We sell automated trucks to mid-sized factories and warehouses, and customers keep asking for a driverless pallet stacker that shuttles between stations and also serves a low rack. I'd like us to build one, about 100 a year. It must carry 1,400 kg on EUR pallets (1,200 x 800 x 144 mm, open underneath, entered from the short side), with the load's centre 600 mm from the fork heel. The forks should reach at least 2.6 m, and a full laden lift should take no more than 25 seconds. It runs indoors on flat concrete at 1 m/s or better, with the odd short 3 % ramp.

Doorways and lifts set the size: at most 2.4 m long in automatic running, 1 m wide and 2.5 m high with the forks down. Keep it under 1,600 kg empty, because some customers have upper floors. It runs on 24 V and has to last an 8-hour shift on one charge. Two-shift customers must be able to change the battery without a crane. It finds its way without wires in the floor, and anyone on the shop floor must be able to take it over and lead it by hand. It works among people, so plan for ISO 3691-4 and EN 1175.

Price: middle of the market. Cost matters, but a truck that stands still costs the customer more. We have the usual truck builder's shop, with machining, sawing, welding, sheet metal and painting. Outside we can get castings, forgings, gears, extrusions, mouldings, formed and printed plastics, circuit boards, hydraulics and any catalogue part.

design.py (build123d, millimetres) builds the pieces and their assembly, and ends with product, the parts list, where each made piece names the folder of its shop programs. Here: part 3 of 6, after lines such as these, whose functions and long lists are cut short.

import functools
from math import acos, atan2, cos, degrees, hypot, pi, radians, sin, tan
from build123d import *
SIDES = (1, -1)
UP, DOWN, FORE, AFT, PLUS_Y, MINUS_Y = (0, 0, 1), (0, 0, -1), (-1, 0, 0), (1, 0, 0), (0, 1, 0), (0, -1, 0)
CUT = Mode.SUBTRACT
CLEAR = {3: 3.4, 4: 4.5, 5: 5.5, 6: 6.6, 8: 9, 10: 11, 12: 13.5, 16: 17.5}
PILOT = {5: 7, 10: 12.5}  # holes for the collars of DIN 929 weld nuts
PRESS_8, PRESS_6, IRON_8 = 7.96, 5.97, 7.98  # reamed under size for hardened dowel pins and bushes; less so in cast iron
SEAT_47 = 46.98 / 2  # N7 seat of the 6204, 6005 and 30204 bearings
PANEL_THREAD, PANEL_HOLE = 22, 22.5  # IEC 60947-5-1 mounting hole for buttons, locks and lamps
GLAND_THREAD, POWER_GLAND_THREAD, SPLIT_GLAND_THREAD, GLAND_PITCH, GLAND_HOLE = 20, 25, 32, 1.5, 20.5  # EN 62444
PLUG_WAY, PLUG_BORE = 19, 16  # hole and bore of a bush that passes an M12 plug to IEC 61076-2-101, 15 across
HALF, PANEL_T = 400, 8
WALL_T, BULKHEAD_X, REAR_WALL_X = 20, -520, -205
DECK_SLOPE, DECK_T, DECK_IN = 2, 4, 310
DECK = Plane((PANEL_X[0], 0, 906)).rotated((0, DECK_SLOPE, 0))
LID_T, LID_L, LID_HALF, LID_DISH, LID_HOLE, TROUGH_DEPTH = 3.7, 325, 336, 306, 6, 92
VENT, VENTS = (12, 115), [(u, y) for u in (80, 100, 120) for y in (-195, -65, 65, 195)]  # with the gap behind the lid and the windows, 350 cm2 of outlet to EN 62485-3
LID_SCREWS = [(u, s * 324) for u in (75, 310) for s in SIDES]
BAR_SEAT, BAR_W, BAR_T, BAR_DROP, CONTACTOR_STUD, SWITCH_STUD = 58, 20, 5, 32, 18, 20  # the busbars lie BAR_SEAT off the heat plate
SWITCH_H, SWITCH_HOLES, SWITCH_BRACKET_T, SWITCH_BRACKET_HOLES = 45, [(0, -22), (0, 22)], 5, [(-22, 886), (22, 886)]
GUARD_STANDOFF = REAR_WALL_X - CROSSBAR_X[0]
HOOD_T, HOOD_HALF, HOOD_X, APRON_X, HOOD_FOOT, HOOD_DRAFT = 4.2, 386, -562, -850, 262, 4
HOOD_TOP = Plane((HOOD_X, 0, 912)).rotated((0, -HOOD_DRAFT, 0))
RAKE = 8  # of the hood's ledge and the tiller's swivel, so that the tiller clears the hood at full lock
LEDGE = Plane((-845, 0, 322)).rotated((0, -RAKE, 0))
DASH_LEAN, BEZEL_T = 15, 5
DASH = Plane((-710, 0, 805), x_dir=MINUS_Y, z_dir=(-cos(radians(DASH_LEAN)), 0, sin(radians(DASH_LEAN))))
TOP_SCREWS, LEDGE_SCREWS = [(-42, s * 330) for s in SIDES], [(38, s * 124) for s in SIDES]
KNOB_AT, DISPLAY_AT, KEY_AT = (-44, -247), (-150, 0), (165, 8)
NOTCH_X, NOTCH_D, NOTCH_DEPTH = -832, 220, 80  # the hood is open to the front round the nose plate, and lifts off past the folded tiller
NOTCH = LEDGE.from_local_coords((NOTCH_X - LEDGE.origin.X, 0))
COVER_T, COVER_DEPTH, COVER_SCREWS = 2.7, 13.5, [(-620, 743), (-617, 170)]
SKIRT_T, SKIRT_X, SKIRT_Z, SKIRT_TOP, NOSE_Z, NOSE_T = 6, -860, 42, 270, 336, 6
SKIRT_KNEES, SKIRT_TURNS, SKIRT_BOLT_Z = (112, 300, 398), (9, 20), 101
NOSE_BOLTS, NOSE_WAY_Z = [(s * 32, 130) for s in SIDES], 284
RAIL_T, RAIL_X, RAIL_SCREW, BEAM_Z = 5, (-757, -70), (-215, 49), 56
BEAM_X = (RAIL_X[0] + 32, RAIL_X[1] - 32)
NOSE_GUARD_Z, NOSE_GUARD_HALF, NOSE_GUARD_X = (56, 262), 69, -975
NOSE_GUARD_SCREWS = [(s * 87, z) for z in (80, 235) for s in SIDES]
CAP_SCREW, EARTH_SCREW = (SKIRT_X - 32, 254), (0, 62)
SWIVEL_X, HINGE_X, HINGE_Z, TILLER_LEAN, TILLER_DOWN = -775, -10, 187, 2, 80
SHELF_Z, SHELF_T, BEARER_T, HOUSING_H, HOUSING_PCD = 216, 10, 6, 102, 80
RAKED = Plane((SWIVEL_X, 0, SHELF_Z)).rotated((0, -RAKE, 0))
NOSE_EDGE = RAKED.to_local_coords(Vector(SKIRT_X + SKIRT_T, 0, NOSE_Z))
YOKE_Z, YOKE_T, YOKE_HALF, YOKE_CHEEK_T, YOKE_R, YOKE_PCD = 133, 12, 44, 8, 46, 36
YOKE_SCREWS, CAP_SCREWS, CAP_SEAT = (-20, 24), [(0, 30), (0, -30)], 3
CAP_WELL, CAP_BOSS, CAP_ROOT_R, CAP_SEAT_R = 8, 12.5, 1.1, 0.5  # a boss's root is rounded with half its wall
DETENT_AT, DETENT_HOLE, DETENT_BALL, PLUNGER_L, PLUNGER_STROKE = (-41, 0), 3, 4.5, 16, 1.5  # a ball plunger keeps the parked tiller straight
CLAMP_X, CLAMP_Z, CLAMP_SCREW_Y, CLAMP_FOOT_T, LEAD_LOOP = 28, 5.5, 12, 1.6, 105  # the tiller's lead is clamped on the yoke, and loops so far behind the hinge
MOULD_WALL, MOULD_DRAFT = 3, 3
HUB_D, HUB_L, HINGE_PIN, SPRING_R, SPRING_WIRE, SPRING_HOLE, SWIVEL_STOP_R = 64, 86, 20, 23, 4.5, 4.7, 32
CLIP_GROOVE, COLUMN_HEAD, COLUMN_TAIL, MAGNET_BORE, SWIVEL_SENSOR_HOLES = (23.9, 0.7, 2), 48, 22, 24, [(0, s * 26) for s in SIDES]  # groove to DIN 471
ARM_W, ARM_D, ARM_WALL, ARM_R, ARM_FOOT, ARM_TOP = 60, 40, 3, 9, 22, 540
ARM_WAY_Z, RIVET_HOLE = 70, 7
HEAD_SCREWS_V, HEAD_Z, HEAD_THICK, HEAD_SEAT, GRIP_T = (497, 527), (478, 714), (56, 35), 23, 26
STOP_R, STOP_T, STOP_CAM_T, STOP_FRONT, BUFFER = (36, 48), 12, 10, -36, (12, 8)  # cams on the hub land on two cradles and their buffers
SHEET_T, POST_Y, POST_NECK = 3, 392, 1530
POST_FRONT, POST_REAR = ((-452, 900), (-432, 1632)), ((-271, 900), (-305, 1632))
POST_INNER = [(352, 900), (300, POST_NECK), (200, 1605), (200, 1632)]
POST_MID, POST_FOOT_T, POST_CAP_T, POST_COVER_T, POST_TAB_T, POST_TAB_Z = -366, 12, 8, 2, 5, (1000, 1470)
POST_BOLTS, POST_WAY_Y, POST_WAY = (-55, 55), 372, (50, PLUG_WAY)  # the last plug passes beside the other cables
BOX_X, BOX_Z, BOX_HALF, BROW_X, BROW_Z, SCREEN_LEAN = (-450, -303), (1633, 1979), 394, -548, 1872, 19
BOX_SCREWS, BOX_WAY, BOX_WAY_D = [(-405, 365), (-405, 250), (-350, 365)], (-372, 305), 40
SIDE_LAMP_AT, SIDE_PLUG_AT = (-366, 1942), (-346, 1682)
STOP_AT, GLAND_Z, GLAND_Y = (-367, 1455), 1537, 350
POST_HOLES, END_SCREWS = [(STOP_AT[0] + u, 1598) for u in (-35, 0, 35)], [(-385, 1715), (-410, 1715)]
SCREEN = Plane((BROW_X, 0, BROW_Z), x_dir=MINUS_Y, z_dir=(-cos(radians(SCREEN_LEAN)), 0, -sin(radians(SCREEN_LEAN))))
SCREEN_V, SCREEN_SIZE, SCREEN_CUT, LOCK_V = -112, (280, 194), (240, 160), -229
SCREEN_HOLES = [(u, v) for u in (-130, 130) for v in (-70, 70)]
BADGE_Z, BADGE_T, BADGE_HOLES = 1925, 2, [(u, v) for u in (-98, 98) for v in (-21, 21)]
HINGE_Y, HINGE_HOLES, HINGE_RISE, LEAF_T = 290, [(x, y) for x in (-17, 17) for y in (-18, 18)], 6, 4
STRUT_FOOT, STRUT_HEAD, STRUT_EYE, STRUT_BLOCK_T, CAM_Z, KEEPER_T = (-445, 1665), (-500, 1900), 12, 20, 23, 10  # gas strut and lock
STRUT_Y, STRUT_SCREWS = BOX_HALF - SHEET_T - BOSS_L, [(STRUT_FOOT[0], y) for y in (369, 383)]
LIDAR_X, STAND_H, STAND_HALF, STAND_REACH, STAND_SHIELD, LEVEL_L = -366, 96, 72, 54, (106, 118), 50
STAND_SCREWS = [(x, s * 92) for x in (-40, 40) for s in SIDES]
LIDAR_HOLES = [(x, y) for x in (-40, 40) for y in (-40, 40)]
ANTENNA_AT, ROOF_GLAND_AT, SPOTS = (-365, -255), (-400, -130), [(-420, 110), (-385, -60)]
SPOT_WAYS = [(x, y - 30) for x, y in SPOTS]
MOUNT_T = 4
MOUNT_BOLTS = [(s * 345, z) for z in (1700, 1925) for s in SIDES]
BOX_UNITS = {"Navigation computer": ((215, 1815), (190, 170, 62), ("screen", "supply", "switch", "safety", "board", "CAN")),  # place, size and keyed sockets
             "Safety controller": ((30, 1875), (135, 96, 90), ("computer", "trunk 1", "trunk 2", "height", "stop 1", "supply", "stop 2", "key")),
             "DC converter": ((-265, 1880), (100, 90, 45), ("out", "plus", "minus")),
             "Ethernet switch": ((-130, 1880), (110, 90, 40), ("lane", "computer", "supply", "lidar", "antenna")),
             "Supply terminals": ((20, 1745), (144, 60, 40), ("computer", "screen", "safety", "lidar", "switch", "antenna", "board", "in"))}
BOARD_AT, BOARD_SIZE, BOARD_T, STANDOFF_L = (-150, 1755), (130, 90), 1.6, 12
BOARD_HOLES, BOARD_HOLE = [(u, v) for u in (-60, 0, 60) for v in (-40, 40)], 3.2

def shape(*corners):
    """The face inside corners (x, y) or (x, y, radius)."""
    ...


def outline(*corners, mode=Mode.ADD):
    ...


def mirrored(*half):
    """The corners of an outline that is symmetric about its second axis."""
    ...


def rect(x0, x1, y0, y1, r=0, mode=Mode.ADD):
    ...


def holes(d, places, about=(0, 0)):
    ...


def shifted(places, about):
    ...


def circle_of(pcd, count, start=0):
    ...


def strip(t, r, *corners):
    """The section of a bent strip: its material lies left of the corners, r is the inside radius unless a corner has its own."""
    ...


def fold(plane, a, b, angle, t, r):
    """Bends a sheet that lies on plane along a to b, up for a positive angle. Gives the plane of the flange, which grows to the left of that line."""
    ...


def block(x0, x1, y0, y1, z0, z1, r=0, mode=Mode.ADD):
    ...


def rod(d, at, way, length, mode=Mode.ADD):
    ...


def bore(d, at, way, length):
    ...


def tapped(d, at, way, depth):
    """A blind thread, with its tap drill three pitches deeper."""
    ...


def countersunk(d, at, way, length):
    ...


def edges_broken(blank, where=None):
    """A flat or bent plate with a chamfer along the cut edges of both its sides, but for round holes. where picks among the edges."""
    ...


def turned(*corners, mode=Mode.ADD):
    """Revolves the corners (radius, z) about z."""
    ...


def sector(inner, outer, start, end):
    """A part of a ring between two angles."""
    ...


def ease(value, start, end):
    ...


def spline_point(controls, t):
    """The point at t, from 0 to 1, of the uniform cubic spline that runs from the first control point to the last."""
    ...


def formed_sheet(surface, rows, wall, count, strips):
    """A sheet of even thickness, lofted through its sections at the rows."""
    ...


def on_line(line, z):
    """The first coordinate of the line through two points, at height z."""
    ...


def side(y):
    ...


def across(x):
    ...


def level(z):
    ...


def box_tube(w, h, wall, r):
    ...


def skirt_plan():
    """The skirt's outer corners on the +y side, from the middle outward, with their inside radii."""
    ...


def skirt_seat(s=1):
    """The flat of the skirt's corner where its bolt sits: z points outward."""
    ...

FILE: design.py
def make_nose_guard():
    y = NOSE_GUARD_HALF
    with BuildPart() as part:
        with BuildSketch(level(NOSE_GUARD_Z[0])):
            strip(SHEET_T, 3, (-SHEET_T, 99), (-SHEET_T, y), (NOSE_GUARD_X - SKIRT_X, y, y - SHEET_T), (NOSE_GUARD_X - SKIRT_X, -y, y - SHEET_T), (-SHEET_T, -y), (-SHEET_T, -99))
        extrude(amount=NOSE_GUARD_Z[1] - NOSE_GUARD_Z[0])
        block(-130, -22, -80, 80, 104, 160, mode=CUT)
        extrude(Pos(NOSE_GUARD_X - SKIRT_X + y, 0, 160) * sector(y - 10, y + 10, 163, 197), 55, mode=CUT)  # shows the scanner's display
        for u, z in NOSE_GUARD_SCREWS:
            bore(CLEAR[6], (0, u, z), FORE, SHEET_T)
        bore(CLEAR[4], (CAP_SCREW[0] - SKIRT_X, -y, CAP_SCREW[1]), PLUS_Y, 2 * y)
    return part.part


def make_earthing_strap():
    with BuildPart() as part:
        with BuildSketch():
            rect(-12.5, 12.5, -EARTH_SCREW[1], 14, 3)
            holes(CLEAR[6], [(0, 0)])
        extrude(amount=SHEET_T)
    return part.part


def make_guard_cap():
    nose, y, z = NOSE_GUARD_X - SKIRT_X, NOSE_GUARD_HALF, NOSE_GUARD_Z[1]
    plan = lambda t: shape((-0.5, t - y), (-0.5, y - t), (nose + t, y - t, y - t), (nose + t, t - y, y - t))
    roof = lambda t: Plane.XZ * shape((1, z - 20), (1, NOSE_Z - 4 - t), (-35, NOSE_Z - 10 - t, 20), (nose - 1, z + 10 - t), (nose - 1, z - 20))
    with BuildPart() as room:
        extrude(Pos(0, 0, z - 20) * plan(4), 100)
        extrude(roof(5), y, both=True, mode=Mode.INTERSECT)
    with BuildPart() as part:
        extrude(Pos(0, 0, z) * plan(0), 80)
        extrude(roof(0), y, both=True, mode=Mode.INTERSECT)
        add(room.part, mode=CUT)
        block(nose + 22, nose + 58, 30, 42, z, NOSE_Z, 5, CUT)  # slot over the scanner's plug
        for s in SIDES:  # tabs inside the guard
            x, near = CAP_SCREW[0] - SKIRT_X, y - SHEET_T - 0.05
            block(x - 10, x + 10, *sorted((s * near, s * (near - 10))), CAP_SCREW[1] - 7, z + 12)
            bore(3.2, (x, s * y, CAP_SCREW[1]), (0, -s, 0), 14)
    return part.part


# Covers

@functools.cache
def hood_section(y):
    """Control points of the hood from its rear edge over brow, dash, belly, ledge and apron."""
    a, slope, corner = abs(y), tan(radians(HOOD_DRAFT)), 75
    retreat = corner - (corner ** 2 - max(a - 326, 0) ** 2) ** 0.5
    scoop, flank, crown = 1 - ease(a, 25, 200), ease(a, 190, 430), 12 * (a / HOOD_HALF) ** 2
    top = lambda x: (x, HOOD_TOP.origin.Z + (x - HOOD_X) * slope)
    dash = lambda z: (DASH.origin.X + (z - DASH.origin.Z) * tan(radians(DASH_LEAN)) + retreat, z)
    brow = dash(top(dash(900)[0])[1])[0]
    belly = lambda x, hollow, z, dish=0: (x + crown + retreat + (hollow - x) * scoop + dish * (1 - scoop) * (1 - (a / HOOD_HALF) ** 4), z)
    apron = APRON_X + 0.00033 * a * a + 18 * (a / HOOD_HALF) ** 6 + retreat
    ledge = lambda x: LEDGE.origin.Z + (x - LEDGE.origin.X) * tan(radians(RAKE))
    foot = belly(-793, -678, 0)[0]
    foot, lip = (foot, ledge(foot) + 85 * flank), (apron, ledge(apron) + 15 * flank)
    points = [top(HOOD_X + (brow - HOOD_X) * k / 5) for k in range(6)] + [dash(z) for z in (884, 845, 800, 760, 728, 695)]
    points += [belly(-768, -728, 600), belly(-787, -700, 510, 32), belly(-792, -680, foot[1] + 50 - 10 * flank, 3)]
    points += [(foot[0] + (lip[0] - foot[0]) * f, foot[1] + (lip[1] - foot[1]) * f) for f in (0, 0.2, 0.4, 0.6, 0.82, 1)]
    return [Vector(x, y, z) for x, z in points + [(apron, z) for z in (lip[1] - 18, 286, HOOD_FOOT)]]


def hood_face(y, t):
    return spline_point(hood_section(y), t)


HOOD_ROWS = [*range(0, 322, 20), *(HOOD_HALF - d for d in (54, 43, 33, 24, 16, 9, 4, 1, 0))]  # closer toward the rounded corner


def hood_holes():
    """Where each cut starts, its direction, diameter and depth."""
    on = lambda plane, places, d: [(plane.from_local_coords((*p, 3)), -plane.z_dir, d, HOOD_T + 6) for p in places]
    notch = NOTCH + LEDGE.z_dir * (12 - NOTCH_DEPTH), LEDGE.z_dir, NOTCH_D, NOTCH_DEPTH
    return on(HOOD_TOP, TOP_SCREWS, 7) + on(LEDGE, LEDGE_SCREWS, 7) + on(HOOD_TOP, [KNOB_AT], PANEL_HOLE) + on(DASH, [DISPLAY_AT, KEY_AT], PANEL_HOLE) + [notch]


def make_hood():
    with BuildPart() as part:
        add(formed_sheet(hood_face, [-y for y in HOOD_ROWS[:0:-1]] + HOOD_ROWS, -HOOD_T, 72, 6), clean=False)
        add([Solid.make_cylinder(d / 2, depth, Plane(at, z_dir=way)) for at, way, d, depth in hood_holes()], clean=False, mode=CUT)
    return part.part


def lid_face(y, t):
    """The battery lid's underside on the deck's plane: a shallow tray with the vents, and a writing trough that falls toward the mast."""
    u = t * LID_L
    tray = 6 * (ease(u, 55, 95) - ease(u, 105, 145)) * (1 - ease(abs(y), 220, 290))
    return Vector(u, y, -TROUGH_DEPTH * ease(u, 110, LID_L) * (1 - ease(abs(y), 165, 300)) - tray)


def make_battery_lid():
    with BuildPart() as part:
        add(formed_sheet(lid_face, range(-LID_DISH, LID_DISH + 1, 12), -LID_T, 30, 1), clean=False)
        add([Solid.make_box(LID_L, LID_HALF - LID_DISH, LID_T, Plane((0, y, 0))) for y in (-LID_HALF, LID_DISH)], clean=False)
        add([Solid.make_cylinder(LID_HOLE / 2, LID_T + 2, Plane((u, y, -1))) for u, y in LID_SCREWS], clean=False, mode=CUT)
        with BuildSketch(level(LID_T + 1)):
            with Locations(*VENTS):
                SlotOverall(VENT[1], VENT[0], rotation=90)
        extrude(amount=-16, clean=False, mode=CUT)
    return part.part


SIDE_COVER = [(-563, 26), (-563, 908), (-640, 908), (-672, 830), (-748, 513), (-745, 26)]


def side_cover_body(inset=0, below=0):
    """The side cover's outer shape less inset, from the plane of its rim."""
    lean, radii = 3, (14, 14, 34, 300, 500, 14)
    with BuildPart() as part:
        with BuildSketch(level(-below)):
            outline(*((x, z, r) for (x, z), r in zip(SIDE_COVER, radii)))
            offset(amount=below * tan(radians(lean)) - inset / cos(radians(lean)) + 1e-3)
        extrude(amount=COVER_DEPTH + below - inset, taper=lean)
        fillet(part.faces().sort_by(Axis.Z)[-1].edges(), 10 - inset)
    return part.part


def make_side_cover():
    with BuildPart() as part:
        add(side_cover_body())
        add(side_cover_body(COVER_T, 1), mode=CUT)
        for (x, z), d in zip([*COVER_SCREWS, (BEAM_X[0], BEAM_Z - 10)], (CLEAR[8], CLEAR[8], PLUG_WAY + 2)):
            bore(d, (x, z, COVER_DEPTH), DOWN, 2 * COVER_T)
    return part.part


def make_side_cover_mirrored():
    return mirror(make_side_cover(), Plane.XY)


def make_dash_bezel():
    with BuildPart() as part:
        with BuildSketch():
            for grow, mode in ((0, Mode.ADD), (-12, CUT)):
                outline(*mirrored((205 + grow * 0.6, -66 - grow, 70 + grow), (280 + grow * 1.6, 62 + grow, 26 + grow)), mode=mode)
        extrude(amount=BEZEL_T)
    return part.part


def skirt_blank():
    """Rolled bumper plate; its top edge sweeps up to the tiller's nose."""
    plan = skirt_plan()
    with BuildPart() as part:
        with BuildSketch(level(SKIRT_Z)):
            strip(SKIRT_T, 0, *plan[::-1], *((c[0], -c[1], *c[2:]) for c in plan))
        extrude(amount=NOSE_Z - SKIRT_Z)
        for s in SIDES:
            way = Vector(sin(radians(SKIRT_TURNS[0])), s * cos(radians(SKIRT_TURNS[0])))
            with BuildSketch(Plane((plan[0][0], s * plan[0][1], 0), x_dir=way, z_dir=way.cross(Vector(UP)))):
                outline((12, NOSE_Z + 1), (12, NOSE_Z), (28, NOSE_Z, 30), (90, SKIRT_TOP, 130), (330, SKIRT_TOP), (330, NOSE_Z + 1))
            extrude(amount=120, both=True, mode=CUT)
            bore(CLEAR[10], skirt_seat(s).origin, -skirt_seat(s).z_dir, SKIRT_T)
        for d, places in ((CLEAR[10], NOSE_BOLTS), (6, [*NOSE_GUARD_SCREWS, EARTH_SCREW]), (PLUG_WAY, [(0, NOSE_WAY_Z)])):
            for y, z in places:
                bore(d, (SKIRT_X, y, z), AFT, SKIRT_T)
    return part.part


def make_skirt():
    return edges_broken(skirt_blank())


def make_nose_plate():
    """About the swivel's axis. It fills the hood's notch; the yoke's stop pin runs in its gap and meets the two edges there."""
    gap = SWIVEL_STOP_R + 6
    with BuildPart() as part:
        with BuildSketch():
            with Locations((RAKED.to_local_coords(NOTCH).X, 0)):
                Circle(NOTCH_D / 2 - 3)
            rect(NOSE_EDGE.X, NOTCH_D, -NOTCH_D, NOTCH_D, mode=Mode.INTERSECT)
            rect(-4, NOTCH_D, -gap, gap, 1.5, CUT)
            holes(COLUMN_HEAD + 3, [(0, 0)])
            holes(PRESS_6, [DETENT_AT])
        extrude(amount=NOSE_T)
    return part.part


# Tiller

def make_tiller_shelf():
    """Level at the bulkhead, raked under the swivel, and folded down behind the skirt."""
    r, base, knee, (near, far) = 12, RAKED.offset(-SHELF_T), 110, (10, 110)
    edge = (SKIRT_X + SKIRT_T + SHELF_T + r - RAKED.offset(-SHELF_T - r).origin.X) / cos(radians(RAKE))
    with BuildPart() as part:
        with BuildSketch(base):
            outline((knee, near), (knee, far), (75, far, 40), (5, 60, 40), (edge, 60), (edge, -60), (40, -60, 20), (85, near, 30))
            holes(32, [(0, 0)])
            holes(6, circle_of(HOUSING_PCD, 4, 45))
            holes(4, SWIVEL_SENSOR_HOLES)
        extrude(amount=SHELF_T)
        with BuildSketch(tail := fold(base, (knee, far), (knee, near), -RAKE, SHELF_T, r)):
            rect(0, far - near, 0, BULKHEAD_X - tail.origin.X)
        extrude(amount=SHELF_T)
        with BuildSketch(fold(base, (edge, -60), (edge, 60), RAKE - 90, SHELF_T, r)):
            outline((0, 0), (120, 0), (120, 76, 12), (0, 76, 12))
        extrude(amount=SHELF_T)
        for y, z in NOSE_BOLTS:
            bore(10, (SKIRT_X + SKIRT_T, y, z), AFT, SHELF_T)
    return part.part


def make_hood_bearer():
    """Stands on the tiller's shelf; its two tabs lie under the hood's ledge."""
    t, r, web, turn = BEARER_T, 6, across(-831), 90 - RAKE
    seat = LEDGE.offset(-HOOD_T - r - t).origin
    top = seat.Z + (web.origin.X + r + t - seat.X) * tan(radians(RAKE))
    foot = SHELF_Z + (web.origin.X + t - SWIVEL_X) * tan(radians(RAKE))
    with BuildPart() as part:
        with BuildSketch(web):
            outline(*mirrored((58, foot), (140, top - 22), (140, top), (108, top), (108, top - 14, 4), (45, top - 14, 6), (45, 264, 6)))
        extrude(amount=t)
        for y in (-140, 108):
            with BuildSketch(fold(web, (y, top), (y + 32, top), turn, t, r)):
                outline((0, 0), (32, 0), (32, 28, 6), (0, 28, 6))
            extrude(amount=t)
        for place in LEDGE_SCREWS:
            bore(6, LEDGE.from_local_coords(place), -LEDGE.z_dir, 12)
    return part.part


def make_swivel_housing():
    h = HOUSING_H
    with BuildPart() as part:
        turned((24, 0), (48, 0), (48, 9), (47, 10), (31, 10), (31, h - 1), (30, h), (24, h), (SEAT_47, h - 0.5), (SEAT_47, h - 12), (20.5, h - 12), (20.5, 14), (SEAT_47, 14), (SEAT_47, 0.5))
        for x, y in circle_of(HOUSING_PCD, 4, 45):
            bore(CLEAR[6], (x, y, 0), UP, 10)
    return part.part


def swivel_column_blank():
    """Hollow for the tiller's lead and its plug; z = 0 is the shelf. Its tail carries the angle sensor's magnet."""
    head, tail, way = COLUMN_HEAD / 2, MAGNET_BORE / 2 - 0.025, PLUG_BORE / 2
    with BuildPart() as part:
        turned((way, -COLUMN_TAIL), (tail - 0.5, -COLUMN_TAIL), (tail, 0.5 - COLUMN_TAIL), (tail, -3), (12.5, -2), (12.5, HOUSING_H), (15.5, HOUSING_H), (15.5, HOUSING_H + 2),
               (head, HOUSING_H + 2), (head, YOKE_Z - 0.5), (head - 0.5, YOKE_Z), (way, YOKE_Z))
    return part.part


def make_swivel_column():
    d, low, high = CLIP_GROOVE
    with BuildPart() as part:
        add(swivel_column_blank())
        turned((d / 2, low), (13, low), (13, high), (d / 2, high), mode=CUT)
        for x, y in circle_of(YOKE_PCD, 4, 45):
            tapped(6, (x, y, YOKE_Z), DOWN, 12)
    return part.part


def make_circlip():
    with BuildPart() as part:
        with BuildSketch():
            with Locations((0.6, 0)):
                Circle(14.4)
            with Locations((-14, 3.5), (-14, -3.5)):
                Circle(2.4)
            Circle(CLIP_GROOVE[0] / 2, mode=CUT)
            rect(-20, 0, -1, 1, mode=CUT)
            holes(2, [(-14, s * 3.5) for s in SIDES])
        extrude(amount=1.2)
    return part.part


def make_swivel_sensor():
    with BuildPart() as part:
        block(-22, 22, -32, 32, 0, 14, 6)
        bore(34, (0, 0, 0), UP, 14)
        for x, y in SWIVEL_SENSOR_HOLES:
            bore(CLEAR[4], (x, y, 0), UP, 14)
    return part.part

def make_yoke_base():
    with BuildPart() as part:
        with BuildSketch():
            rect(DETENT_AT[0] - 9, 42, -YOKE_HALF, YOKE_HALF, 4)
            holes(PLUG_WAY, [(0, 0)])
            holes(PRESS_8, [(SWIVEL_STOP_R, 0)])
            holes(8, [DETENT_AT])
            holes(4, [(CLAMP_X, CLAMP_SCREW_Y)])
        extrude(amount=YOKE_T)
        for u, v in circle_of(YOKE_PCD, 4, 45):
            countersunk(6, (u, v, YOKE_T), DOWN, YOKE_T)
        for u in YOKE_SCREWS:
            for s in SIDES:
                tapped(6, (HINGE_X + u, s * YOKE_HALF, YOKE_T / 2), (0, -s, 0), 14)
    return part.part


BALL_Z = (DETENT_BALL ** 2 - DETENT_HOLE ** 2) ** 0.5 / 2


def make_plunger_body():
    """From the nose plate's top, like its ball."""
    r, top, roof = DETENT_BALL / 2 + 0.05, 1 + PLUNGER_L, BALL_Z + DETENT_BALL / 2 + PLUNGER_STROKE
    with BuildPart() as part:
        turned((r - 0.15, 1), (3.4, 1), (4, 1.6), (4, top), (0, top), (0, roof), (r, roof), (r, 1.4))
        extrude(Pos(0, 0, top) * hexagon(4), -3, mode=CUT)
    return part.part


def make_plunger_ball():
    with BuildPart() as part:
        with Locations((0, 0, BALL_Z)):
            Sphere(DETENT_BALL / 2)
    return part.part


def make_lead_clamp():
    with BuildPart() as part:
        rod(2 * CLAMP_Z - 0.4, (-5, 0, CLAMP_Z), AFT, 10)
        block(-5, 5, 0, CLAMP_SCREW_Y + 5, 0, CLAMP_FOOT_T)
        bore(5, (-5, 0, CLAMP_Z), AFT, 10)
        bore(CLEAR[4], (0, CLAMP_SCREW_Y, 0), UP, CLAMP_FOOT_T)
    return part.part


def make_tiller_stop():
    """A cradle on the yoke's base, about the hinge: the lowered tiller's cam lands on its front horn, the upright one's on the buffer at its back."""
    (inner, outer), foot = STOP_R, YOKE_Z + YOKE_T - HINGE_Z
    with BuildPart() as part:
        with BuildSketch():
            outline((-outer, 0), (3 - outer, -18, 40), (STOP_FRONT + 4, foot), (outer, foot), (outer, -BUFFER[1]), (0, -BUFFER[1]), (0, 0))
            holes(2 * inner, [(0, 0)])
        extrude(amount=STOP_T / 2, both=True)
        tapped(4, (sum(STOP_R) / 2, -BUFFER[1], 0), MINUS_Y, 8)
    return part.part


def make_stop_cam():
    """Welded to the hub and the arm's side."""
    with BuildPart() as part:
        extrude(sector(HUB_D / 2, STOP_R[1] - 1, 0, 180 - TILLER_DOWN), STOP_CAM_T)
    return part.part


def make_tiller_buffer():
    d, h = BUFFER
    with BuildPart() as part:
        turned((0, -6), (1.6, -6), (2, -5.6), (2, 0), (d / 2, 0), (d / 2, h, 1), (0, h))
    return part.part


SPRING_LEG = (-SPRING_R, 0)


def make_yoke_cheek():
    """About the hinge; z = 0 is its inner face, on the -y side."""
    foot = YOKE_Z - HINGE_Z
    with BuildPart() as part:
        with BuildSketch():
            Circle(YOKE_R + 2)
            outline((STOP_FRONT, foot, 3), (38, foot, 3), (42, -15), (-42, -15))
            holes(HINGE_PIN + 3, [(0, 0)])
            holes(SPRING_HOLE, [SPRING_LEG])
            holes(4, CAP_SCREWS)
        extrude(amount=YOKE_CHEEK_T)
        for u in YOKE_SCREWS:
            countersunk(6, (u, foot + YOKE_T / 2, YOKE_CHEEK_T), DOWN, YOKE_CHEEK_T)
    return part.part


def make_yoke_cheek_mirrored():
    return mirror(make_yoke_cheek(), Plane.XY)


def yoke_cap_body(inset=0):
    r, h = YOKE_R - inset, 22 - inset
    with BuildPart() as part:
        turned((0, h), (r - 1, h - 2, 16 - inset), (r, 0), (0, 0))
    return part.part


def yoke_cap_skin():
    with BuildPart() as part:
        add(yoke_cap_body())
        for at in CAP_SCREWS:
            cone(CAP_WELL, at, CAP_SEAT, 25, 1, CUT)
        fillet(part.faces().filter_by(Plane.XY).group_by(Axis.Z)[-1].edges(), CAP_SEAT_R)
    return part.part


def make_yoke_cap():
    with BuildPart() as room:
        add(yoke_cap_body(MOULD_WALL))
        for at in CAP_SCREWS:
            cone(CAP_BOSS, at, 0, 25, 1, CUT)
        roots = [e for e in room.edges() for x, y in CAP_SCREWS if all(hypot(p.X - x, p.Y - y) < CAP_BOSS / 2 + 1 and p.Z > CAP_SEAT for p in e.positions((0, 0.5, 1)))]
        fillet(roots, CAP_ROOT_R)
    with BuildPart() as part:
        add(yoke_cap_skin())
        add(room.part, mode=CUT)
        for at in CAP_SCREWS:
            bore(CLEAR[4], (*at, 0), UP, CAP_SEAT)
    return part.part


def make_tiller_hub():
    r, w, pin = HUB_D / 2, HUB_L / 2, HINGE_PIN / 2
    half = [(pin, 11.5), (pin + 0.5, 12), (27.5, 12), (27.5, w), (r - 1, w), (r, w - 1)]
    with BuildPart() as part:
        turned(*half, *((a, -z) for a, z in half[::-1]))
        bore(SPRING_HOLE, (SPRING_R, 0, -12), UP, 24)
    return part.part


def make_hinge_pin():
    r, end = HINGE_PIN / 2 + 0.015, YOKE_HALF + YOKE_CHEEK_T
    with BuildPart() as part:
        turned((0, -end), (r - 1, -end), (r, 1 - end), (r, end - 1), (r - 1, end), (0, end))
    return part.part


def make_return_spring():
    """One leg sits in the hub's web, the other in the yoke's cheek; the coils are drawn as a ring"""
    r = SPRING_WIRE / 2
    with BuildPart() as part:
        turned((SPRING_R - r, 12.5, 2), (SPRING_R + r, 12.5, 2), (SPRING_R + r, HUB_L / 2, 2), (SPRING_R - r, HUB_L / 2, 2))
        rod(SPRING_WIRE - 0.1, (SPRING_R, 0, 2), UP, 14)
        rod(SPRING_WIRE - 0.1, (*SPRING_LEG, 40), UP, 11)
    return part.part


def make_tiller_arm():
    """From the hinge upward; its foot is coped to the hub."""
    with BuildPart() as part:
        extrude(Pos(0, 0, ARM_FOOT) * box_tube(ARM_D, ARM_W, ARM_WALL, ARM_R), ARM_TOP - ARM_FOOT)
        bore(HUB_D, (0, -ARM_W, 0), PLUS_Y, 2 * ARM_W)
        bore(PLUG_WAY, (ARM_D / 2, 0, ARM_WAY_Z), FORE, ARM_WALL)
        for z in HEAD_SCREWS_V:
            bore(RIVET_HOLE, (ARM_D / 2, 0, z), FORE, ARM_D)
    return part.part


# The head and the grip are each two equal shells, parted at z = 0, with y along the arm
GRIP_FOOT, POD_Z, POD_HALF, SHELL_R = 572, 688, 40, 7
GRIP_SCREW, GRIP_SEAT, LOOP_SCREW, LOOP_SEAT, POD_SCREWS = (17, GRIP_FOOT + 13), 17, (100, 734), 4, [(s * 17, POD_Z - 22) for s in SIDES]
GRIP_LOWER = [(30, GRIP_FOOT, 20), (128, 608, 70), (174, 664, 60)]
GRIP_OUTLINE = mirrored(*GRIP_LOWER, (176, 731, 28), (POD_HALF + 0.5, 760, 9), (POD_HALF + 0.5, POD_Z, 1))
GRIP_LOOP = [(59, 622, 16), (118, 632, 45), (152, 670, 30), (153, 709, 12), (60, 730, 6)]
HEAD_OUTLINE = mirrored((39, HEAD_Z[0], 9), (39, 540, 70), (140, 586, 90), (187, 654, 80), (187, HEAD_Z[1], 9.5), (164, HEAD_Z[1], 9.5), (162, 664, 50), (120, 618, 60), (30, 598, 40))


def drafted(corners, inset, depth, mode=Mode.ADD, taper=MOULD_DRAFT):
    with BuildSketch() as sketch:
        outline(*corners)
        if inset:
            offset(amount=-inset)
    extrude(sketch.sketch, depth, taper=taper, mode=mode)


def cone(d, at, low, high, lean, mode=Mode.ADD):
    """A boss or a cored hole, d across at low, that widens upward."""
    add(Solid.make_cone(d / 2, d / 2 + (high - low) * tan(radians(lean)), high - low, Plane((*at, low))), mode=mode)


def head_body(inset=0):
    """It thins toward the horns."""
    (foot, top), (thick, thin) = HEAD_Z, HEAD_THICK
    with BuildPart() as part:
        drafted(HEAD_OUTLINE, inset, thick / 2 + 2)
        split(bisect_by=Plane((0, foot, thick / 2 - inset), z_dir=(0, (thick - thin) / 2, top - foot)), keep=Keep.BOTTOM)
        fillet(part.faces().sort_by(Axis.Z)[-1].edges(), SHELL_R - inset)
    return part.part


def head_skin():
    """The outside, with the recesses for the screws' heads."""
    with BuildPart() as part:
        add(head_body())
        for z in HEAD_SCREWS_V:
            cone(11, (0, z), HEAD_SEAT, 30, 1, CUT)
        cone(9, GRIP_SCREW, GRIP_SEAT, 30, 1, CUT)
    return part.part


def make_head_shell():
    """The horned shell that is screwed to the arm and cradles the grip."""
    half = ARM_W / 2 + 0.5
    with BuildPart() as room:
        add(head_body(MOULD_WALL))
        drafted(mirrored(*GRIP_LOWER, (176, HEAD_Z[1] + 20)), -0.5, GRIP_T / 2 + 0.2)
        for z in HEAD_SCREWS_V:
            cone(16, (0, z), ARM_D / 2, 30, 1, CUT)
        cone(14, GRIP_SCREW, GRIP_T / 2, 30, 1, CUT)
    with BuildPart() as part:
        add(head_skin())
        add(room.part, mode=CUT)
        extrude(Plane.XZ.offset(-HEAD_Z[0] - 10) * shape(*mirrored((half, 0), (half - 0.35, ARM_D / 2 + 0.1, ARM_R))), 12, mode=CUT)
        for z in HEAD_SCREWS_V:
            bore(CLEAR[5], (0, z, 0), UP, 30)
        bore(CLEAR[4], (*GRIP_SCREW, 0), UP, 30)
    return part.part


def grip_body(inset=0):
    with BuildPart() as part:
        drafted(GRIP_OUTLINE, inset, GRIP_T / 2 - inset)
        for s in SIDES:
            drafted([(s * y, z, r) for y, z, r in GRIP_LOOP], -inset, GRIP_T / 2, CUT, -MOULD_DRAFT)
        fillet(part.faces().sort_by(Axis.Z)[-1].edges(), SHELL_R - inset)
    return part.part


def grip_skin():
    with BuildPart() as part:
        add(grip_body())
        cone(8.6, LOOP_SCREW, LOOP_SEAT, GRIP_T, 1, CUT)
    return part.part


def make_grip_shell():
    """Both loops and the console between them. Each screw passes one shell and cuts its thread in the other."""
    pilots = [(-y, z) for y, z in (GRIP_SCREW, LOOP_SCREW)]
    with BuildPart() as room:
        add(grip_body(MOULD_WALL))
        for d, places in ((8, pilots + POD_SCREWS), (9, [GRIP_SCREW]), (13, [LOOP_SCREW])):
            for at in places:
                cone(d, at, 0, GRIP_T, 1, CUT)
    with BuildPart() as part:
        add(grip_skin())
        add(room.part, mode=CUT)
        for d, places, depth in ((3.3, pilots, GRIP_T / 2 - 2), (3.3, POD_SCREWS, GRIP_T), (CLEAR[4], [GRIP_SCREW, LOOP_SCREW], GRIP_T)):
            for at in places:
                bore(d, (*at, 0), UP, depth)
        for z in (GRIP_FOOT, POD_Z):  # the cable's way
            bore(12, (0, z - 6, 0), PLUS_Y, 12)
    return part.part


def make_control_pod():
    """Bought switch unit: travel thumbwheels, lift and horn keys, and the belly button on top."""
    with BuildPart() as part:
        with BuildSketch(Plane.XZ):
            outline((-20, POD_Z), (20, POD_Z), (34, POD_Z + 48, 20), (22, POD_Z + 102, 20), (-28, POD_Z + 98, 18), (-28, POD_Z + 45, 20))
        extrude(amount=POD_HALF, both=True)
        fillet([e for f in part.faces().filter_by(Plane.XZ) for e in f.edges() if e.center().Z > POD_Z + 1], 6)
        for s in SIDES:
            for x in (-25, 25):  # butterfly thumbwheels either side of the grip
                add(Solid.make_sphere(1).transform_geometry(Matrix([[11, 0, 0, x], [0, 24, 0, s * 48], [0, 0, 30, POD_Z + 57], [0, 0, 0, 1]])))
            block(*sorted((s * GRIP_T / 2, s * (GRIP_T / 2 + 5))), -28, 28, POD_Z - 32, POD_Z + 5, 2)
        for y, z in POD_SCREWS:
            bore(CLEAR[4], (-GRIP_T, y, z), AFT, 2 * GRIP_T)
    return part.part


# Gantry

def deck_z(x):
    return DECK.origin.Z - (x - DECK.origin.X) * tan(radians(DECK_SLOPE))


POST_R = 3
POST_LOW = [deck_z(line[0][0]) + 1 for line in (POST_FRONT, POST_REAR)]


def post_wall(line):
    """The outer face of a post's front or rear wall on the +y side, as its normal."""
    (a, za), (b, zb) = line
    return Vector(zb - za, 0, a - b).normalized() * (1 if a > POST_MID else -1)


def post_blank():
    """A tapered channel; the +y one."""
    reach, base, top = POST_R + SHEET_T, side(POST_Y), POST_FRONT[1][1]
    edges = [[(on_line(line, z) - s * reach, z) for z in (low, top)] for line, low, s in zip((POST_FRONT, POST_REAR), POST_LOW, (-1, 1))]
    with BuildPart() as part:
        with BuildSketch(base):
            outline(*edges[0], *edges[1][::-1])
            holes(PANEL_HOLE, [STOP_AT])
            holes(5, POST_HOLES)
        extrude(amount=SHEET_T)
        for (low, high), s in zip(edges, SIDES):
            length = hypot(high[0] - low[0], high[1] - low[1])
            along = lambda z: (z - low[1]) * length / (top - low[1]) if s > 0 else (top - z) * length / (top - low[1])
            rim = [(along(max(z, low[1]) if z > 900 else low[1]), POST_Y - reach - y) for y, z in (*POST_INNER[:2], (POST_INNER[1][0], top))]
            with BuildSketch(fold(base, *(low, high)[::s], 90, SHEET_T, POST_R)):
                outline((along(low[1]), 0), *rim, (along(top), 0))
                holes(PANEL_HOLE if s > 0 else GLAND_HOLE, [(along(GLAND_Z), POST_Y - reach - GLAND_Y)])
            extrude(amount=SHEET_T)
    return part.part


def make_post():
    return edges_broken(post_blank(), lambda e: e.center().Z > POST_TAB_Z[0])  # its foot stands square on the deck rail


def make_post_mirrored():
    return mirror(make_post(), Plane.XZ)


def make_post_gusset():
    """Widens a post's wall under the box; its edge lies on the wall's."""
    with BuildPart() as part:
        with BuildSketch():
            outline(*((POST_INNER[1][0] - y, z - POST_NECK) for y, z in (*POST_INNER[1:], (POST_INNER[1][0], POST_INNER[-1][1]))))
        extrude(amount=SHEET_T / 2, both=True)
    return part.part


def post_room(z, play=0.3):
    """From and to where the inside of a post reaches along x."""
    return on_line(POST_FRONT, z) + SHEET_T + play, on_line(POST_REAR, z) - SHEET_T - play


def make_post_foot():
    x0, x1 = post_room(915, 0.8)
    with BuildPart() as part:
        with BuildSketch():
            rect(x0 - POST_MID, x1 - POST_MID, POST_WAY_Y + SHEET_T - POST_Y, POST_Y - SHEET_T - POST_WAY_Y, 4)
            holes(10, [(u, 0) for u in POST_BOLTS])
            SlotOverall(*(size + 1 for size in POST_WAY), mode=CUT)
        extrude(amount=POST_FOOT_T)
    return part.part


def make_post_cap():
    with BuildPart() as part:
        with BuildSketch():
            rect(*post_room(BOX_Z[0]), 204, POST_Y - SHEET_T, 4)
            holes(8, BOX_SCREWS)
            holes(BOX_WAY_D + 1, [BOX_WAY])
        extrude(amount=POST_CAP_T / 2, both=True)
    return part.part


def post_cover_plane(s=1):
    """The outer face of the long part of a post's cover: z points to the truck's middle."""
    (y0, z0), (y1, z1) = POST_INNER[:2]
    return Plane((0, s * y0, z0), x_dir=(s, 0, 0), z_dir=(0, -s * (z1 - z0), y1 - y0))


def post_tabs():
    """Where the cover's screws sit: x, and the distance up the cover."""
    rise = post_cover_plane().y_dir.Z
    return [(x, (z - POST_INNER[0][1]) / rise) for z in POST_TAB_Z for x in (post_room(z, 10.32)[0], post_room(z, 10.52)[1])]


def post_cover_blank():
    low = (on_line(POST_INNER, 918), 918)
    with BuildPart() as part:
        with BuildSketch(across(-460)):
            strip(POST_COVER_T, 3, *POST_INNER[:0:-1], low)
        extrude(amount=200)
        with BuildSketch(Plane.XZ):
            outline(*((x, z) for z, way in ((900, 1), (1640, -1)) for x in post_room(z, 0.6)[::way]))
        extrude(amount=HALF, both=True, mode=Mode.INTERSECT)
        for place in post_tabs():
            bore(CLEAR[5], post_cover_plane().from_local_coords(place), -post_cover_plane().z_dir, POST_COVER_T)
    return part.part


def make_post_cover():
    return edges_broken(post_cover_blank())


def make_post_cover_mirrored():
    return mirror(make_post_cover(), Plane.XZ)


def make_post_tab():
    with BuildPart() as part:
        with BuildSketch():
            Rectangle(20, 20)
            holes(5, [(0, 0)])
        extrude(amount=POST_TAB_T)
    return part.part


SEAM_X = BOX_X[0] - 1.5
HINGE_SCREWS = [(SEAM_X + x, s * HINGE_Y + y) for s in SIDES for x, y in HINGE_HOLES]


def control_box_blank():
    (front, back), (low, top) = BOX_X, BOX_Z
    with BuildPart() as part:
        with BuildSketch(Plane.XZ):
            strip(SHEET_T, 3, (front - 8, low), (back, low), (back, top), (front, top))
        extrude(amount=BOX_HALF - SHEET_T, both=True)
        floor = [(CLEAR[8], (x, s * y)) for x, y in BOX_SCREWS for s in SIDES] + [(BOX_WAY_D, (BOX_WAY[0], s * BOX_WAY[1])) for s in SIDES]
        floor += [(CLEAR[8], p) for p in SPOTS] + [(PLUG_WAY, p) for p in SPOT_WAYS] + [(CLEAR[5], p) for p in STRUT_SCREWS]
        roof = [(PILOT[5], p) for p in shifted(STAND_SCREWS, (LIDAR_X, 0)) + [p for p in HINGE_SCREWS if p[0] > SEAM_X]] + [(PANEL_HOLE, ANTENNA_AT), (PANEL_HOLE, (LIDAR_X, 0)), (GLAND_HOLE, ROOF_GLAND_AT)]
        for places, z in ((floor, low), (roof, top - SHEET_T)):
            for d, (x, y) in places:
                bore(d, (x, y, z), UP, SHEET_T)
    return part.part


def make_control_box():
    return edges_broken(control_box_blank())


def box_end_blank():
    with BuildPart() as part:
        with BuildSketch():
            outline((BOX_X[0], BOX_Z[0]), (BOX_X[1], BOX_Z[0], 6), (BOX_X[1], BOX_Z[1], 6), (BOX_X[0], BOX_Z[1]))
            holes(PANEL_HOLE, [SIDE_LAMP_AT, SIDE_PLUG_AT])
            holes(4, END_SCREWS)
        extrude(amount=SHEET_T)
    return part.part


def make_box_end():
    return edges_broken(box_end_blank())


CHIN = (BROW_X + (BROW_Z - BOX_Z[0] - 2) * tan(radians(SCREEN_LEAN)), BOX_Z[0] + 2)


def service_cover_blank():
    with BuildPart() as part:
        with BuildSketch(Plane.XZ):
            strip(SHEET_T, 3, (SEAM_X - 1.5, BOX_Z[1]), (BROW_X, BOX_Z[1]), (BROW_X, BROW_Z), CHIN)
        extrude(amount=BOX_HALF - SHEET_T, both=True)
        with BuildSketch(SCREEN):
            with Locations((0, SCREEN_V)):
                RectangleRounded(*SCREEN_CUT, 4)
            with Locations(*shifted(SCREEN_HOLES, (0, SCREEN_V))):
                Circle(CLEAR[4] / 2)
            with Locations((0, LOCK_V)):
                Circle(PANEL_HOLE / 2)
        extrude(amount=-SHEET_T, mode=CUT)
        for y, z in shifted(BADGE_HOLES, (0, BADGE_Z)):
            bore(3, (BROW_X, y, z), AFT, SHEET_T)
        for x, y in HINGE_SCREWS:
            if x < SEAM_X:
                bore(PILOT[5], (x, y, BOX_Z[1]), DOWN, SHEET_T)
    return part.part


def make_service_cover():
    return edges_broken(service_cover_blank())


def cover_end_blank():
    """Its heel shuts against the box."""
    with BuildPart() as part:
        with BuildSketch():
            outline((SEAM_X - 1.5, BOX_Z[1]), (BROW_X, BOX_Z[1], 6), (BROW_X, BROW_Z, 6), CHIN, (BOX_X[0], CHIN[1]), (BOX_X[0], CHIN[1] + 20), (SEAM_X - 1.5, CHIN[1] + 26))
        extrude(amount=SHEET_T)
    return part.part


def make_cover_end():
    return edges_broken(cover_end_blank())


def make_type_plate():
    with BuildPart() as part:
        with BuildSketch():
            RectangleRounded(210, 56, 3)
            holes(CLEAR[3], BADGE_HOLES)
        extrude(amount=BADGE_T)
    return part.part


def hinge_half(s, knuckles):
    with BuildPart() as part:
        block(*sorted((s * 5, s * 27)), -28, 28, 0, LEAF_T, 2)
        for y0, y1 in knuckles:
            block(*sorted((0, s * 8)), y0, y1, 0, LEAF_T)
            rod(9, (0, y0, HINGE_RISE), PLUS_Y, y1 - y0)
        rod(4 if s > 0 else 4.1, (0, -28, HINGE_RISE), PLUS_Y, 56, Mode.ADD if s > 0 else CUT)
        for x, y in HINGE_HOLES:
            bore(CLEAR[5], (x, y, 0), UP, LEAF_T)
    return part.part


def make_hinge_leaf():
    return hinge_half(1, [(-28, -10), (10, 28)])


def make_hinge_flap():
    return hinge_half(-1, [(-9.9, 9.9)])


STRUT_L, STRUT_STROKE = (Vector(STRUT_HEAD) - Vector(STRUT_FOOT)).length, 140  # the stroke lifts the cover by 92 degrees
STRUT_GUIDE = STRUT_L - STRUT_STROKE - 28


def strut_eye(z):
    rod(18, (0, 0.1 - STRUT_EYE / 2, z), PLUS_Y, STRUT_EYE - 0.2)
    bore(10.1, (0, -STRUT_EYE / 2, z), PLUS_Y, STRUT_EYE)


def make_strut_rod():
    piston = STRUT_GUIDE + STRUT_STROKE
    with BuildPart() as part:
        turned((0, 6), (4, 6), (4, piston), (7.45, piston), (7.45, piston + 8), (0, piston + 8))
        strut_eye(0)
    return part.part


def make_strut_tube():
    with BuildPart() as part:
        turned((4.05, STRUT_GUIDE - 12), (9, STRUT_GUIDE - 12, 2), (9, STRUT_L - 14, 3), (4, STRUT_L - 14), (4, STRUT_L - 6), (0, STRUT_L - 6), (0, STRUT_L - 18), (7.5, STRUT_L - 18),
               (7.5, STRUT_GUIDE), (4.05, STRUT_GUIDE))
        strut_eye(STRUT_L)
    return part.part


def make_strut_screw():
    with BuildPart() as part:
        turned((0, -13), (4, -13), (4, 0), (5, 0), (5, STRUT_EYE), (8, STRUT_EYE), (8, STRUT_EYE + 7, 1), (0, STRUT_EYE + 7))
        extrude(Pos(0, 0, STRUT_EYE + 7) * hexagon(5), -4, mode=CUT)
    return part.part


def make_strut_block():
    """Screwed on from under the box, so that cover and strut come off as one."""
    (x, z), floor = STRUT_FOOT, BOX_Z[0] + SHEET_T
    with BuildPart() as part:
        with BuildSketch(across(x)):
            rect(STRUT_Y, STRUT_Y + 28, floor, z + 11, 2)
        extrude(amount=STRUT_BLOCK_T / 2, both=True)
        tapped(8, (x, STRUT_Y, z), PLUS_Y, 15)
        for place in STRUT_SCREWS:
            tapped(5, (*place, floor), UP, 11)
    return part.part


def make_lock_keeper():
    """Stands on the box's floor; the lock's cam turns down behind it."""
    top, floor = SCREEN.from_local_coords((0, LOCK_V - 13, 0.1 - CAM_Z)), BOX_Z[0] + SHEET_T
    with BuildPart() as part:
        with BuildSketch():
            outline((BOX_X[0] - 8, floor), (top.X + (top.Z - floor) * tan(radians(SCREEN_LEAN)), floor), (top.X, top.Z), (BOX_X[0] - 8, top.Z - 4, 2))
        extrude(amount=KEEPER_T)
    return part.part


def make_touchscreen():
    w, h = SCREEN_SIZE[0] / 2, SCREEN_SIZE[1] / 2
    with BuildPart() as part:
        block(-w, w, -h, h, 0, 9, 4)
        block(26 - w, w - 26, 30 - h, h - 30, 7.5, 9, 1, CUT)
        block(1 - SCREEN_CUT[0] / 2, SCREEN_CUT[0] / 2 - 1, 1 - SCREEN_CUT[1] / 2, SCREEN_CUT[1] / 2 - 1, -36, 0, 5)
        for x, y in SCREEN_HOLES:
            bore(4, (x, y, 0), UP, 7)
    return part.part


def make_screen_glass():
    w, h = SCREEN_SIZE[0] / 2, SCREEN_SIZE[1] / 2
    with BuildPart() as part:
        block(27.5 - w, w - 27.5, 31.5 - h, h - 31.5, 7.5, 8.8, 1)
    return part.part


def make_lidar_stand():
    y, (w, h) = STAND_HALF, STAND_SHIELD
    with BuildPart() as part:
        with BuildSketch(Plane.YZ):
            strip(SHEET_T, 3, (-y - 32, 0), (SHEET_T - y, 0), (SHEET_T - y, STAND_H - SHEET_T), (y - SHEET_T, STAND_H - SHEET_T), (y - SHEET_T, 0), (y + 32, 0))
        extrude(amount=STAND_REACH, both=True)
        with BuildSketch(Plane.XZ):
            rect(-40, 40, 16, STAND_H - 16, 10)
        extrude(amount=y + 1, both=True, mode=CUT)
        with BuildSketch(fold(level(STAND_H - SHEET_T), (STAND_REACH, w / 2), (STAND_REACH, -w / 2), 90, SHEET_T, 3)):  # shields the lidar's back, under its scan plane
            outline((0, 0), (w, 0), (w, h, 5), (0, h, 5))
        extrude(amount=SHEET_T)
        for places, z in ((STAND_SCREWS, 0), (LIDAR_HOLES, STAND_H - SHEET_T)):
            for u, v in places:
                bore(CLEAR[5], (u, v, z), UP, SHEET_T)
    return part.part


def make_levelling_post():
    with BuildPart() as part:
        turned((2.75, 0), (6.5, 0), (7, 0.5), (7, LEVEL_L - 0.5), (6.5, LEVEL_L), (2.75, LEVEL_L))
    return part.part


def make_lidar_body():
    with BuildPart() as part:
        block(-53, 53, -53, 53, 0, 68, 12)
        chamfer(part.edges().group_by(Axis.Z)[-1], 6)
        for x, y in LIDAR_HOLES:
            bore(5, (x, y, 0), UP, 10)
    return part.part


def make_lidar_head():
    with BuildPart() as part:
        turned((0, 68), (31, 68), (31, 84), (35, 110), (43, 112), (43, 122, 5), (0, 128))
    return part.part


def make_spotlight():
    """Hangs from z = 0 and shines along +x, down at the floor."""
    lamp = Plane((0, 0, -88), x_dir=PLUS_Y, z_dir=(cos(radians(20)), 0, -sin(radians(20))))
    with BuildPart() as part:
        for along, a, b in ((-34, 44, 26), (-10, 64, 40), (24, 70, 45)):
            with BuildSketch(lamp.offset(along)):
                Ellipse(a, b)
        loft()
        with BuildSketch(lamp.offset(-34)):
            with GridLocations(11, 1, 10, 1):  # gaps between the cooling ribs
                Rectangle(6, 100)
        extrude(amount=22, mode=CUT)
        rod(24, (0, 0, 0), DOWN, 56)
        for s in SIDES:
            bore(46, lamp.from_local_coords((s * 28, 0, 25)), -lamp.z_dir, 5)
        bore(8, (0, 0, 0), DOWN, 18)
    return part.part


def make_mounting_plate():
    with BuildPart() as part:
        with BuildSketch():
            rect(-358, 358, 1680, 1945, 8)
            holes(CLEAR[8], MOUNT_BOLTS)
            holes(4, [p for at, size, _ in BOX_UNITS.values() for p in shifted(unit_holes(size), at)])
            holes(3, BOARD_HOLES, BOARD_AT)
        extrude(amount=MOUNT_T)
    return part.part


def unit_holes(size):
    return [(0, s * (size[1] / 2 + 7)) for s in SIDES]


def box_unit(name):
    _, size, sockets = BOX_UNITS[name]
    (w, h, depth), pitch = size, size[0] / (len(sockets) + 0.5)
    with BuildPart() as part:
        block(-w / 2, w / 2, -h / 2, h / 2, 0, depth, 3)
        block(-w / 4, w / 4, -h / 2 - 14, h / 2 + 14, 0, 3, 3)
        with Locations((0, 14 - h / 2, depth)):
            with GridLocations(pitch, 1, len(sockets), 1):
                Box(13, 12, 12, mode=CUT)
        for x, y in unit_holes(size):
            bore(CLEAR[4], (x, y, 0), UP, 3)
    return part.part


def make_interface_board():
    with BuildPart() as part:
        with BuildSketch():
            Rectangle(*BOARD_SIZE)
            holes(BOARD_HOLE, BOARD_HOLES)
        extrude(amount=BOARD_T)
    return part.part


def hexagon_spacer(d, flats, length, stud, depth):
    with BuildPart() as part:
        extrude(hexagon(flats), length)
        rod(d, (0, 0, 0), DOWN, stud)
        bore(d, (0, 0, length), DOWN, depth)
    return part.part


def make_board_spacer():
    return hexagon_spacer(3, 5.5, STANDOFF_L, 5, 8)


def make_guard_spacer():
    return hexagon_spacer(5, 10, GUARD_STANDOFF, 8, 10)


# Panel-mounted units: the panel's face is z = 0, and a ring nut holds each from behind. Clip-on contact blocks are left out

def panel_unit(*head, way=0):
    r = PANEL_THREAD / 2
    with BuildPart() as part:
        turned((way, -22), (r, -22), (r, 0), *head)
    return part.part


def make_stop_collar():
    return panel_unit((31, 0), (31, 3), (19, 16), (19, 20), (0, 20))


def make_stop_button():
    with BuildPart() as part:
        turned((0, 20), (12, 20), (12, 25), (17, 27), (16, 44, 5), (0, 45))
    return part.part


def make_disconnect_knob():
    return panel_unit((16, 0), (16, 8), (12, 10), (12, 16), (21, 20), (22, 44, 5), (0, 46))


def make_disconnect_switch():
    """The contact housing under the hood, into which the knob's bush is screwed."""
    with BuildPart() as part:
        block(-32, 32, -33, 33, 0, SWITCH_H, 5)
        block(-2, 2, -58, -33, 10, SWITCH_H)  # barrier between the two lugs
        bore(PANEL_THREAD, (0, 0, 0), UP, 20)
        for x, y in SWITCH_HOLES:
            bore(5, (x, y, SWITCH_H), DOWN, 10)
        for s in SIDES:
            rod(8, (s * SWITCH_STUD, -33, 28), MINUS_Y, 14)
    return part.part


def make_key_switch():
    return panel_unit((15, 0), (15, 8, 2), (9, 8), (9, 18, 2), (0, 18))


def make_lock_body():
    return panel_unit((14, 0), (14, 5, 2), (9, 5), (9, 1), (7, 1), way=7)


def make_lock_barrel():
    with BuildPart() as part:
        turned((0, -CAM_Z), (8.5, -CAM_Z), (8.5, -22.1), (6.95, -22.1), (6.95, 1.1), (8.9, 1.1), (8.9, 30, 2), (0, 30))
        block(-8, 95, -8, 8, 19, 29, 7)  # handle
        bore(6, (0, 0, -CAM_Z), UP, 10)
    return part.part


def make_lock_cam():
    """It sits on the barrel's square, which is left round"""
    with BuildPart() as part:
        with BuildSketch():
            outline(*mirrored((9, -9, 8), (9, 22, 6)))
            holes(CLEAR[6], [(0, 0)])
        extrude(amount=SHEET_T)
    return part.part


def make_blanking_plug():
    return panel_unit((14, 0), (14, 3, 2), (0, 3))


def make_side_lamp():
    return panel_unit((15, 0), (15, 4), (13, 4), (13, 14, 8), (0, 14))


def make_gland(thread=GLAND_THREAD, way=12):
    body = thread / 2 + 1.5
    with BuildPart() as part:
        turned((0, -10), (thread / 2, -10), (thread / 2, 0), (body, 0), (body, 26, 5), (0, 26))
        for low, height in ((0, 6), (11, 8)):
            extrude(Pos(0, 0, low) * hexagon(thread + 4), height)
        bore(way, (0, 0, -10), UP, 36)
    return part.part


def make_antenna():
    return panel_unit((25, 0), (17, 46, 8), (0, 46))


def make_beacon():
    return panel_unit((26, 0), (26, 12), (23, 12), (23, 44, 18), (0, 44))


def make_display():
    with BuildPart() as part:
        block(-52, 52, -42, 42, 0, 10, 10)
        block(-30, 30, -18, 30, 9, 10, 2, CUT)
        rod(PANEL_THREAD, (0, 0, 0), DOWN, 22)
    return part.part


# Standard parts

def make_screw(standard, d, length):
    head = {"ISO4762": [(0.75 * d + (d < 12) * 0.5, 0), (0.75 * d + (d < 12) * 0.5, d, d / 10), (0, d)],
            "ISO7380": [(0.875 * d + (d < 6) * 0.3, 0), (0.875 * d + (d < 6) * 0.3, 0.1 * d), (0.62 * d, 0.42 * d, 0.4 * d), (0.33 * d, 0.55 * d), (0, 0.55 * d)],
            "TAPPING": [(0.95 * d, 0), (0.95 * d, 0.8 * d, 0.4 * d), (0, 0.8 * d)], "ISO10642": [(1.12 * d, 0), (0, 0)], "ISO4017": [(0, 0)]}[standard]
    top = 0.625 * d if standard == "ISO4017" else head[-1][1]
    with BuildPart() as part:
        turned((0, -length), (d / 2 - 0.4, -length), (d / 2, 0.4 - length), (d / 2, -0.62 * d * (standard == "ISO10642")), *head)
        if standard == "ISO4017":
            extrude(hexagon(1.5 * d), top)
        else:
            extrude(Pos(0, 0, top) * hexagon(d * (0.75 if standard == "ISO4762" else 0.6)), -0.45 * d, mode=CUT)
    return part.part


def hexagon(flats):
    return shape(*circle_of(flats / cos(radians(30)), 6))


def make_nut(d, flats, height):
    with BuildPart() as part:
        extrude(hexagon(flats), height)
        bore(d, (0, 0, 0), UP, height)
    return part.part


def make_weld_nut(d, flats, height):
    with BuildPart() as part:
        add(make_nut(d, flats, height))
        turned((d / 2 + 0.25, 0), (PILOT[d] / 2 - 0.03, 0), (PILOT[d] / 2 - 0.03, -0.8), (d / 2 + 0.25, -0.8))
    return part.part


def make_ring(inner, outer, width, bore_edge=0, rim_edge=0):
    edge = lambda r, lead: [(r + lead, 0), (r, abs(lead)), (r, width - abs(lead)), (r + lead, width)] if lead else [(r, 0), (r, width)]
    with BuildPart() as part:
        turned(*edge(outer / 2, -rim_edge), *edge(inner / 2, bore_edge)[::-1])
    return part.part


def make_inner_ring(d, outer, width):
    return make_ring(d, d + 0.32 * (outer - d), width, bore_edge=0.6)


def make_outer_ring(d, outer, width):
    return make_ring(d + 0.32 * (outer - d) + 0.1, outer, width, rim_edge=0.6)


TAPER_SLOPE = tan(radians(13.5))


def make_cup(d, outer, overall, cone, cup, small):
    """A taper roller bearing's outer ring, from its back face."""
    with BuildPart() as part:
        turned((small / 2, 0), (outer / 2 - 0.6, 0), (outer / 2, 0.6), (outer / 2, cup - 0.3), (outer / 2 - 0.3, cup), (small / 2 + cup * TAPER_SLOPE, cup))
    return part.part


def make_cone(d, outer, overall, cone, cup, small):
    """Its inner ring with the rollers, where it stands in the cup."""
    race, front = lambda z: (small / 2 + z * TAPER_SLOPE - 0.02, z), overall - cone
    with BuildPart() as part:
        turned((d / 2 + 0.3, front), race(front), race(overall), (d / 2 + 0.6, overall), (d / 2, overall - 0.6), (d / 2, front + 0.3))
    return part.part
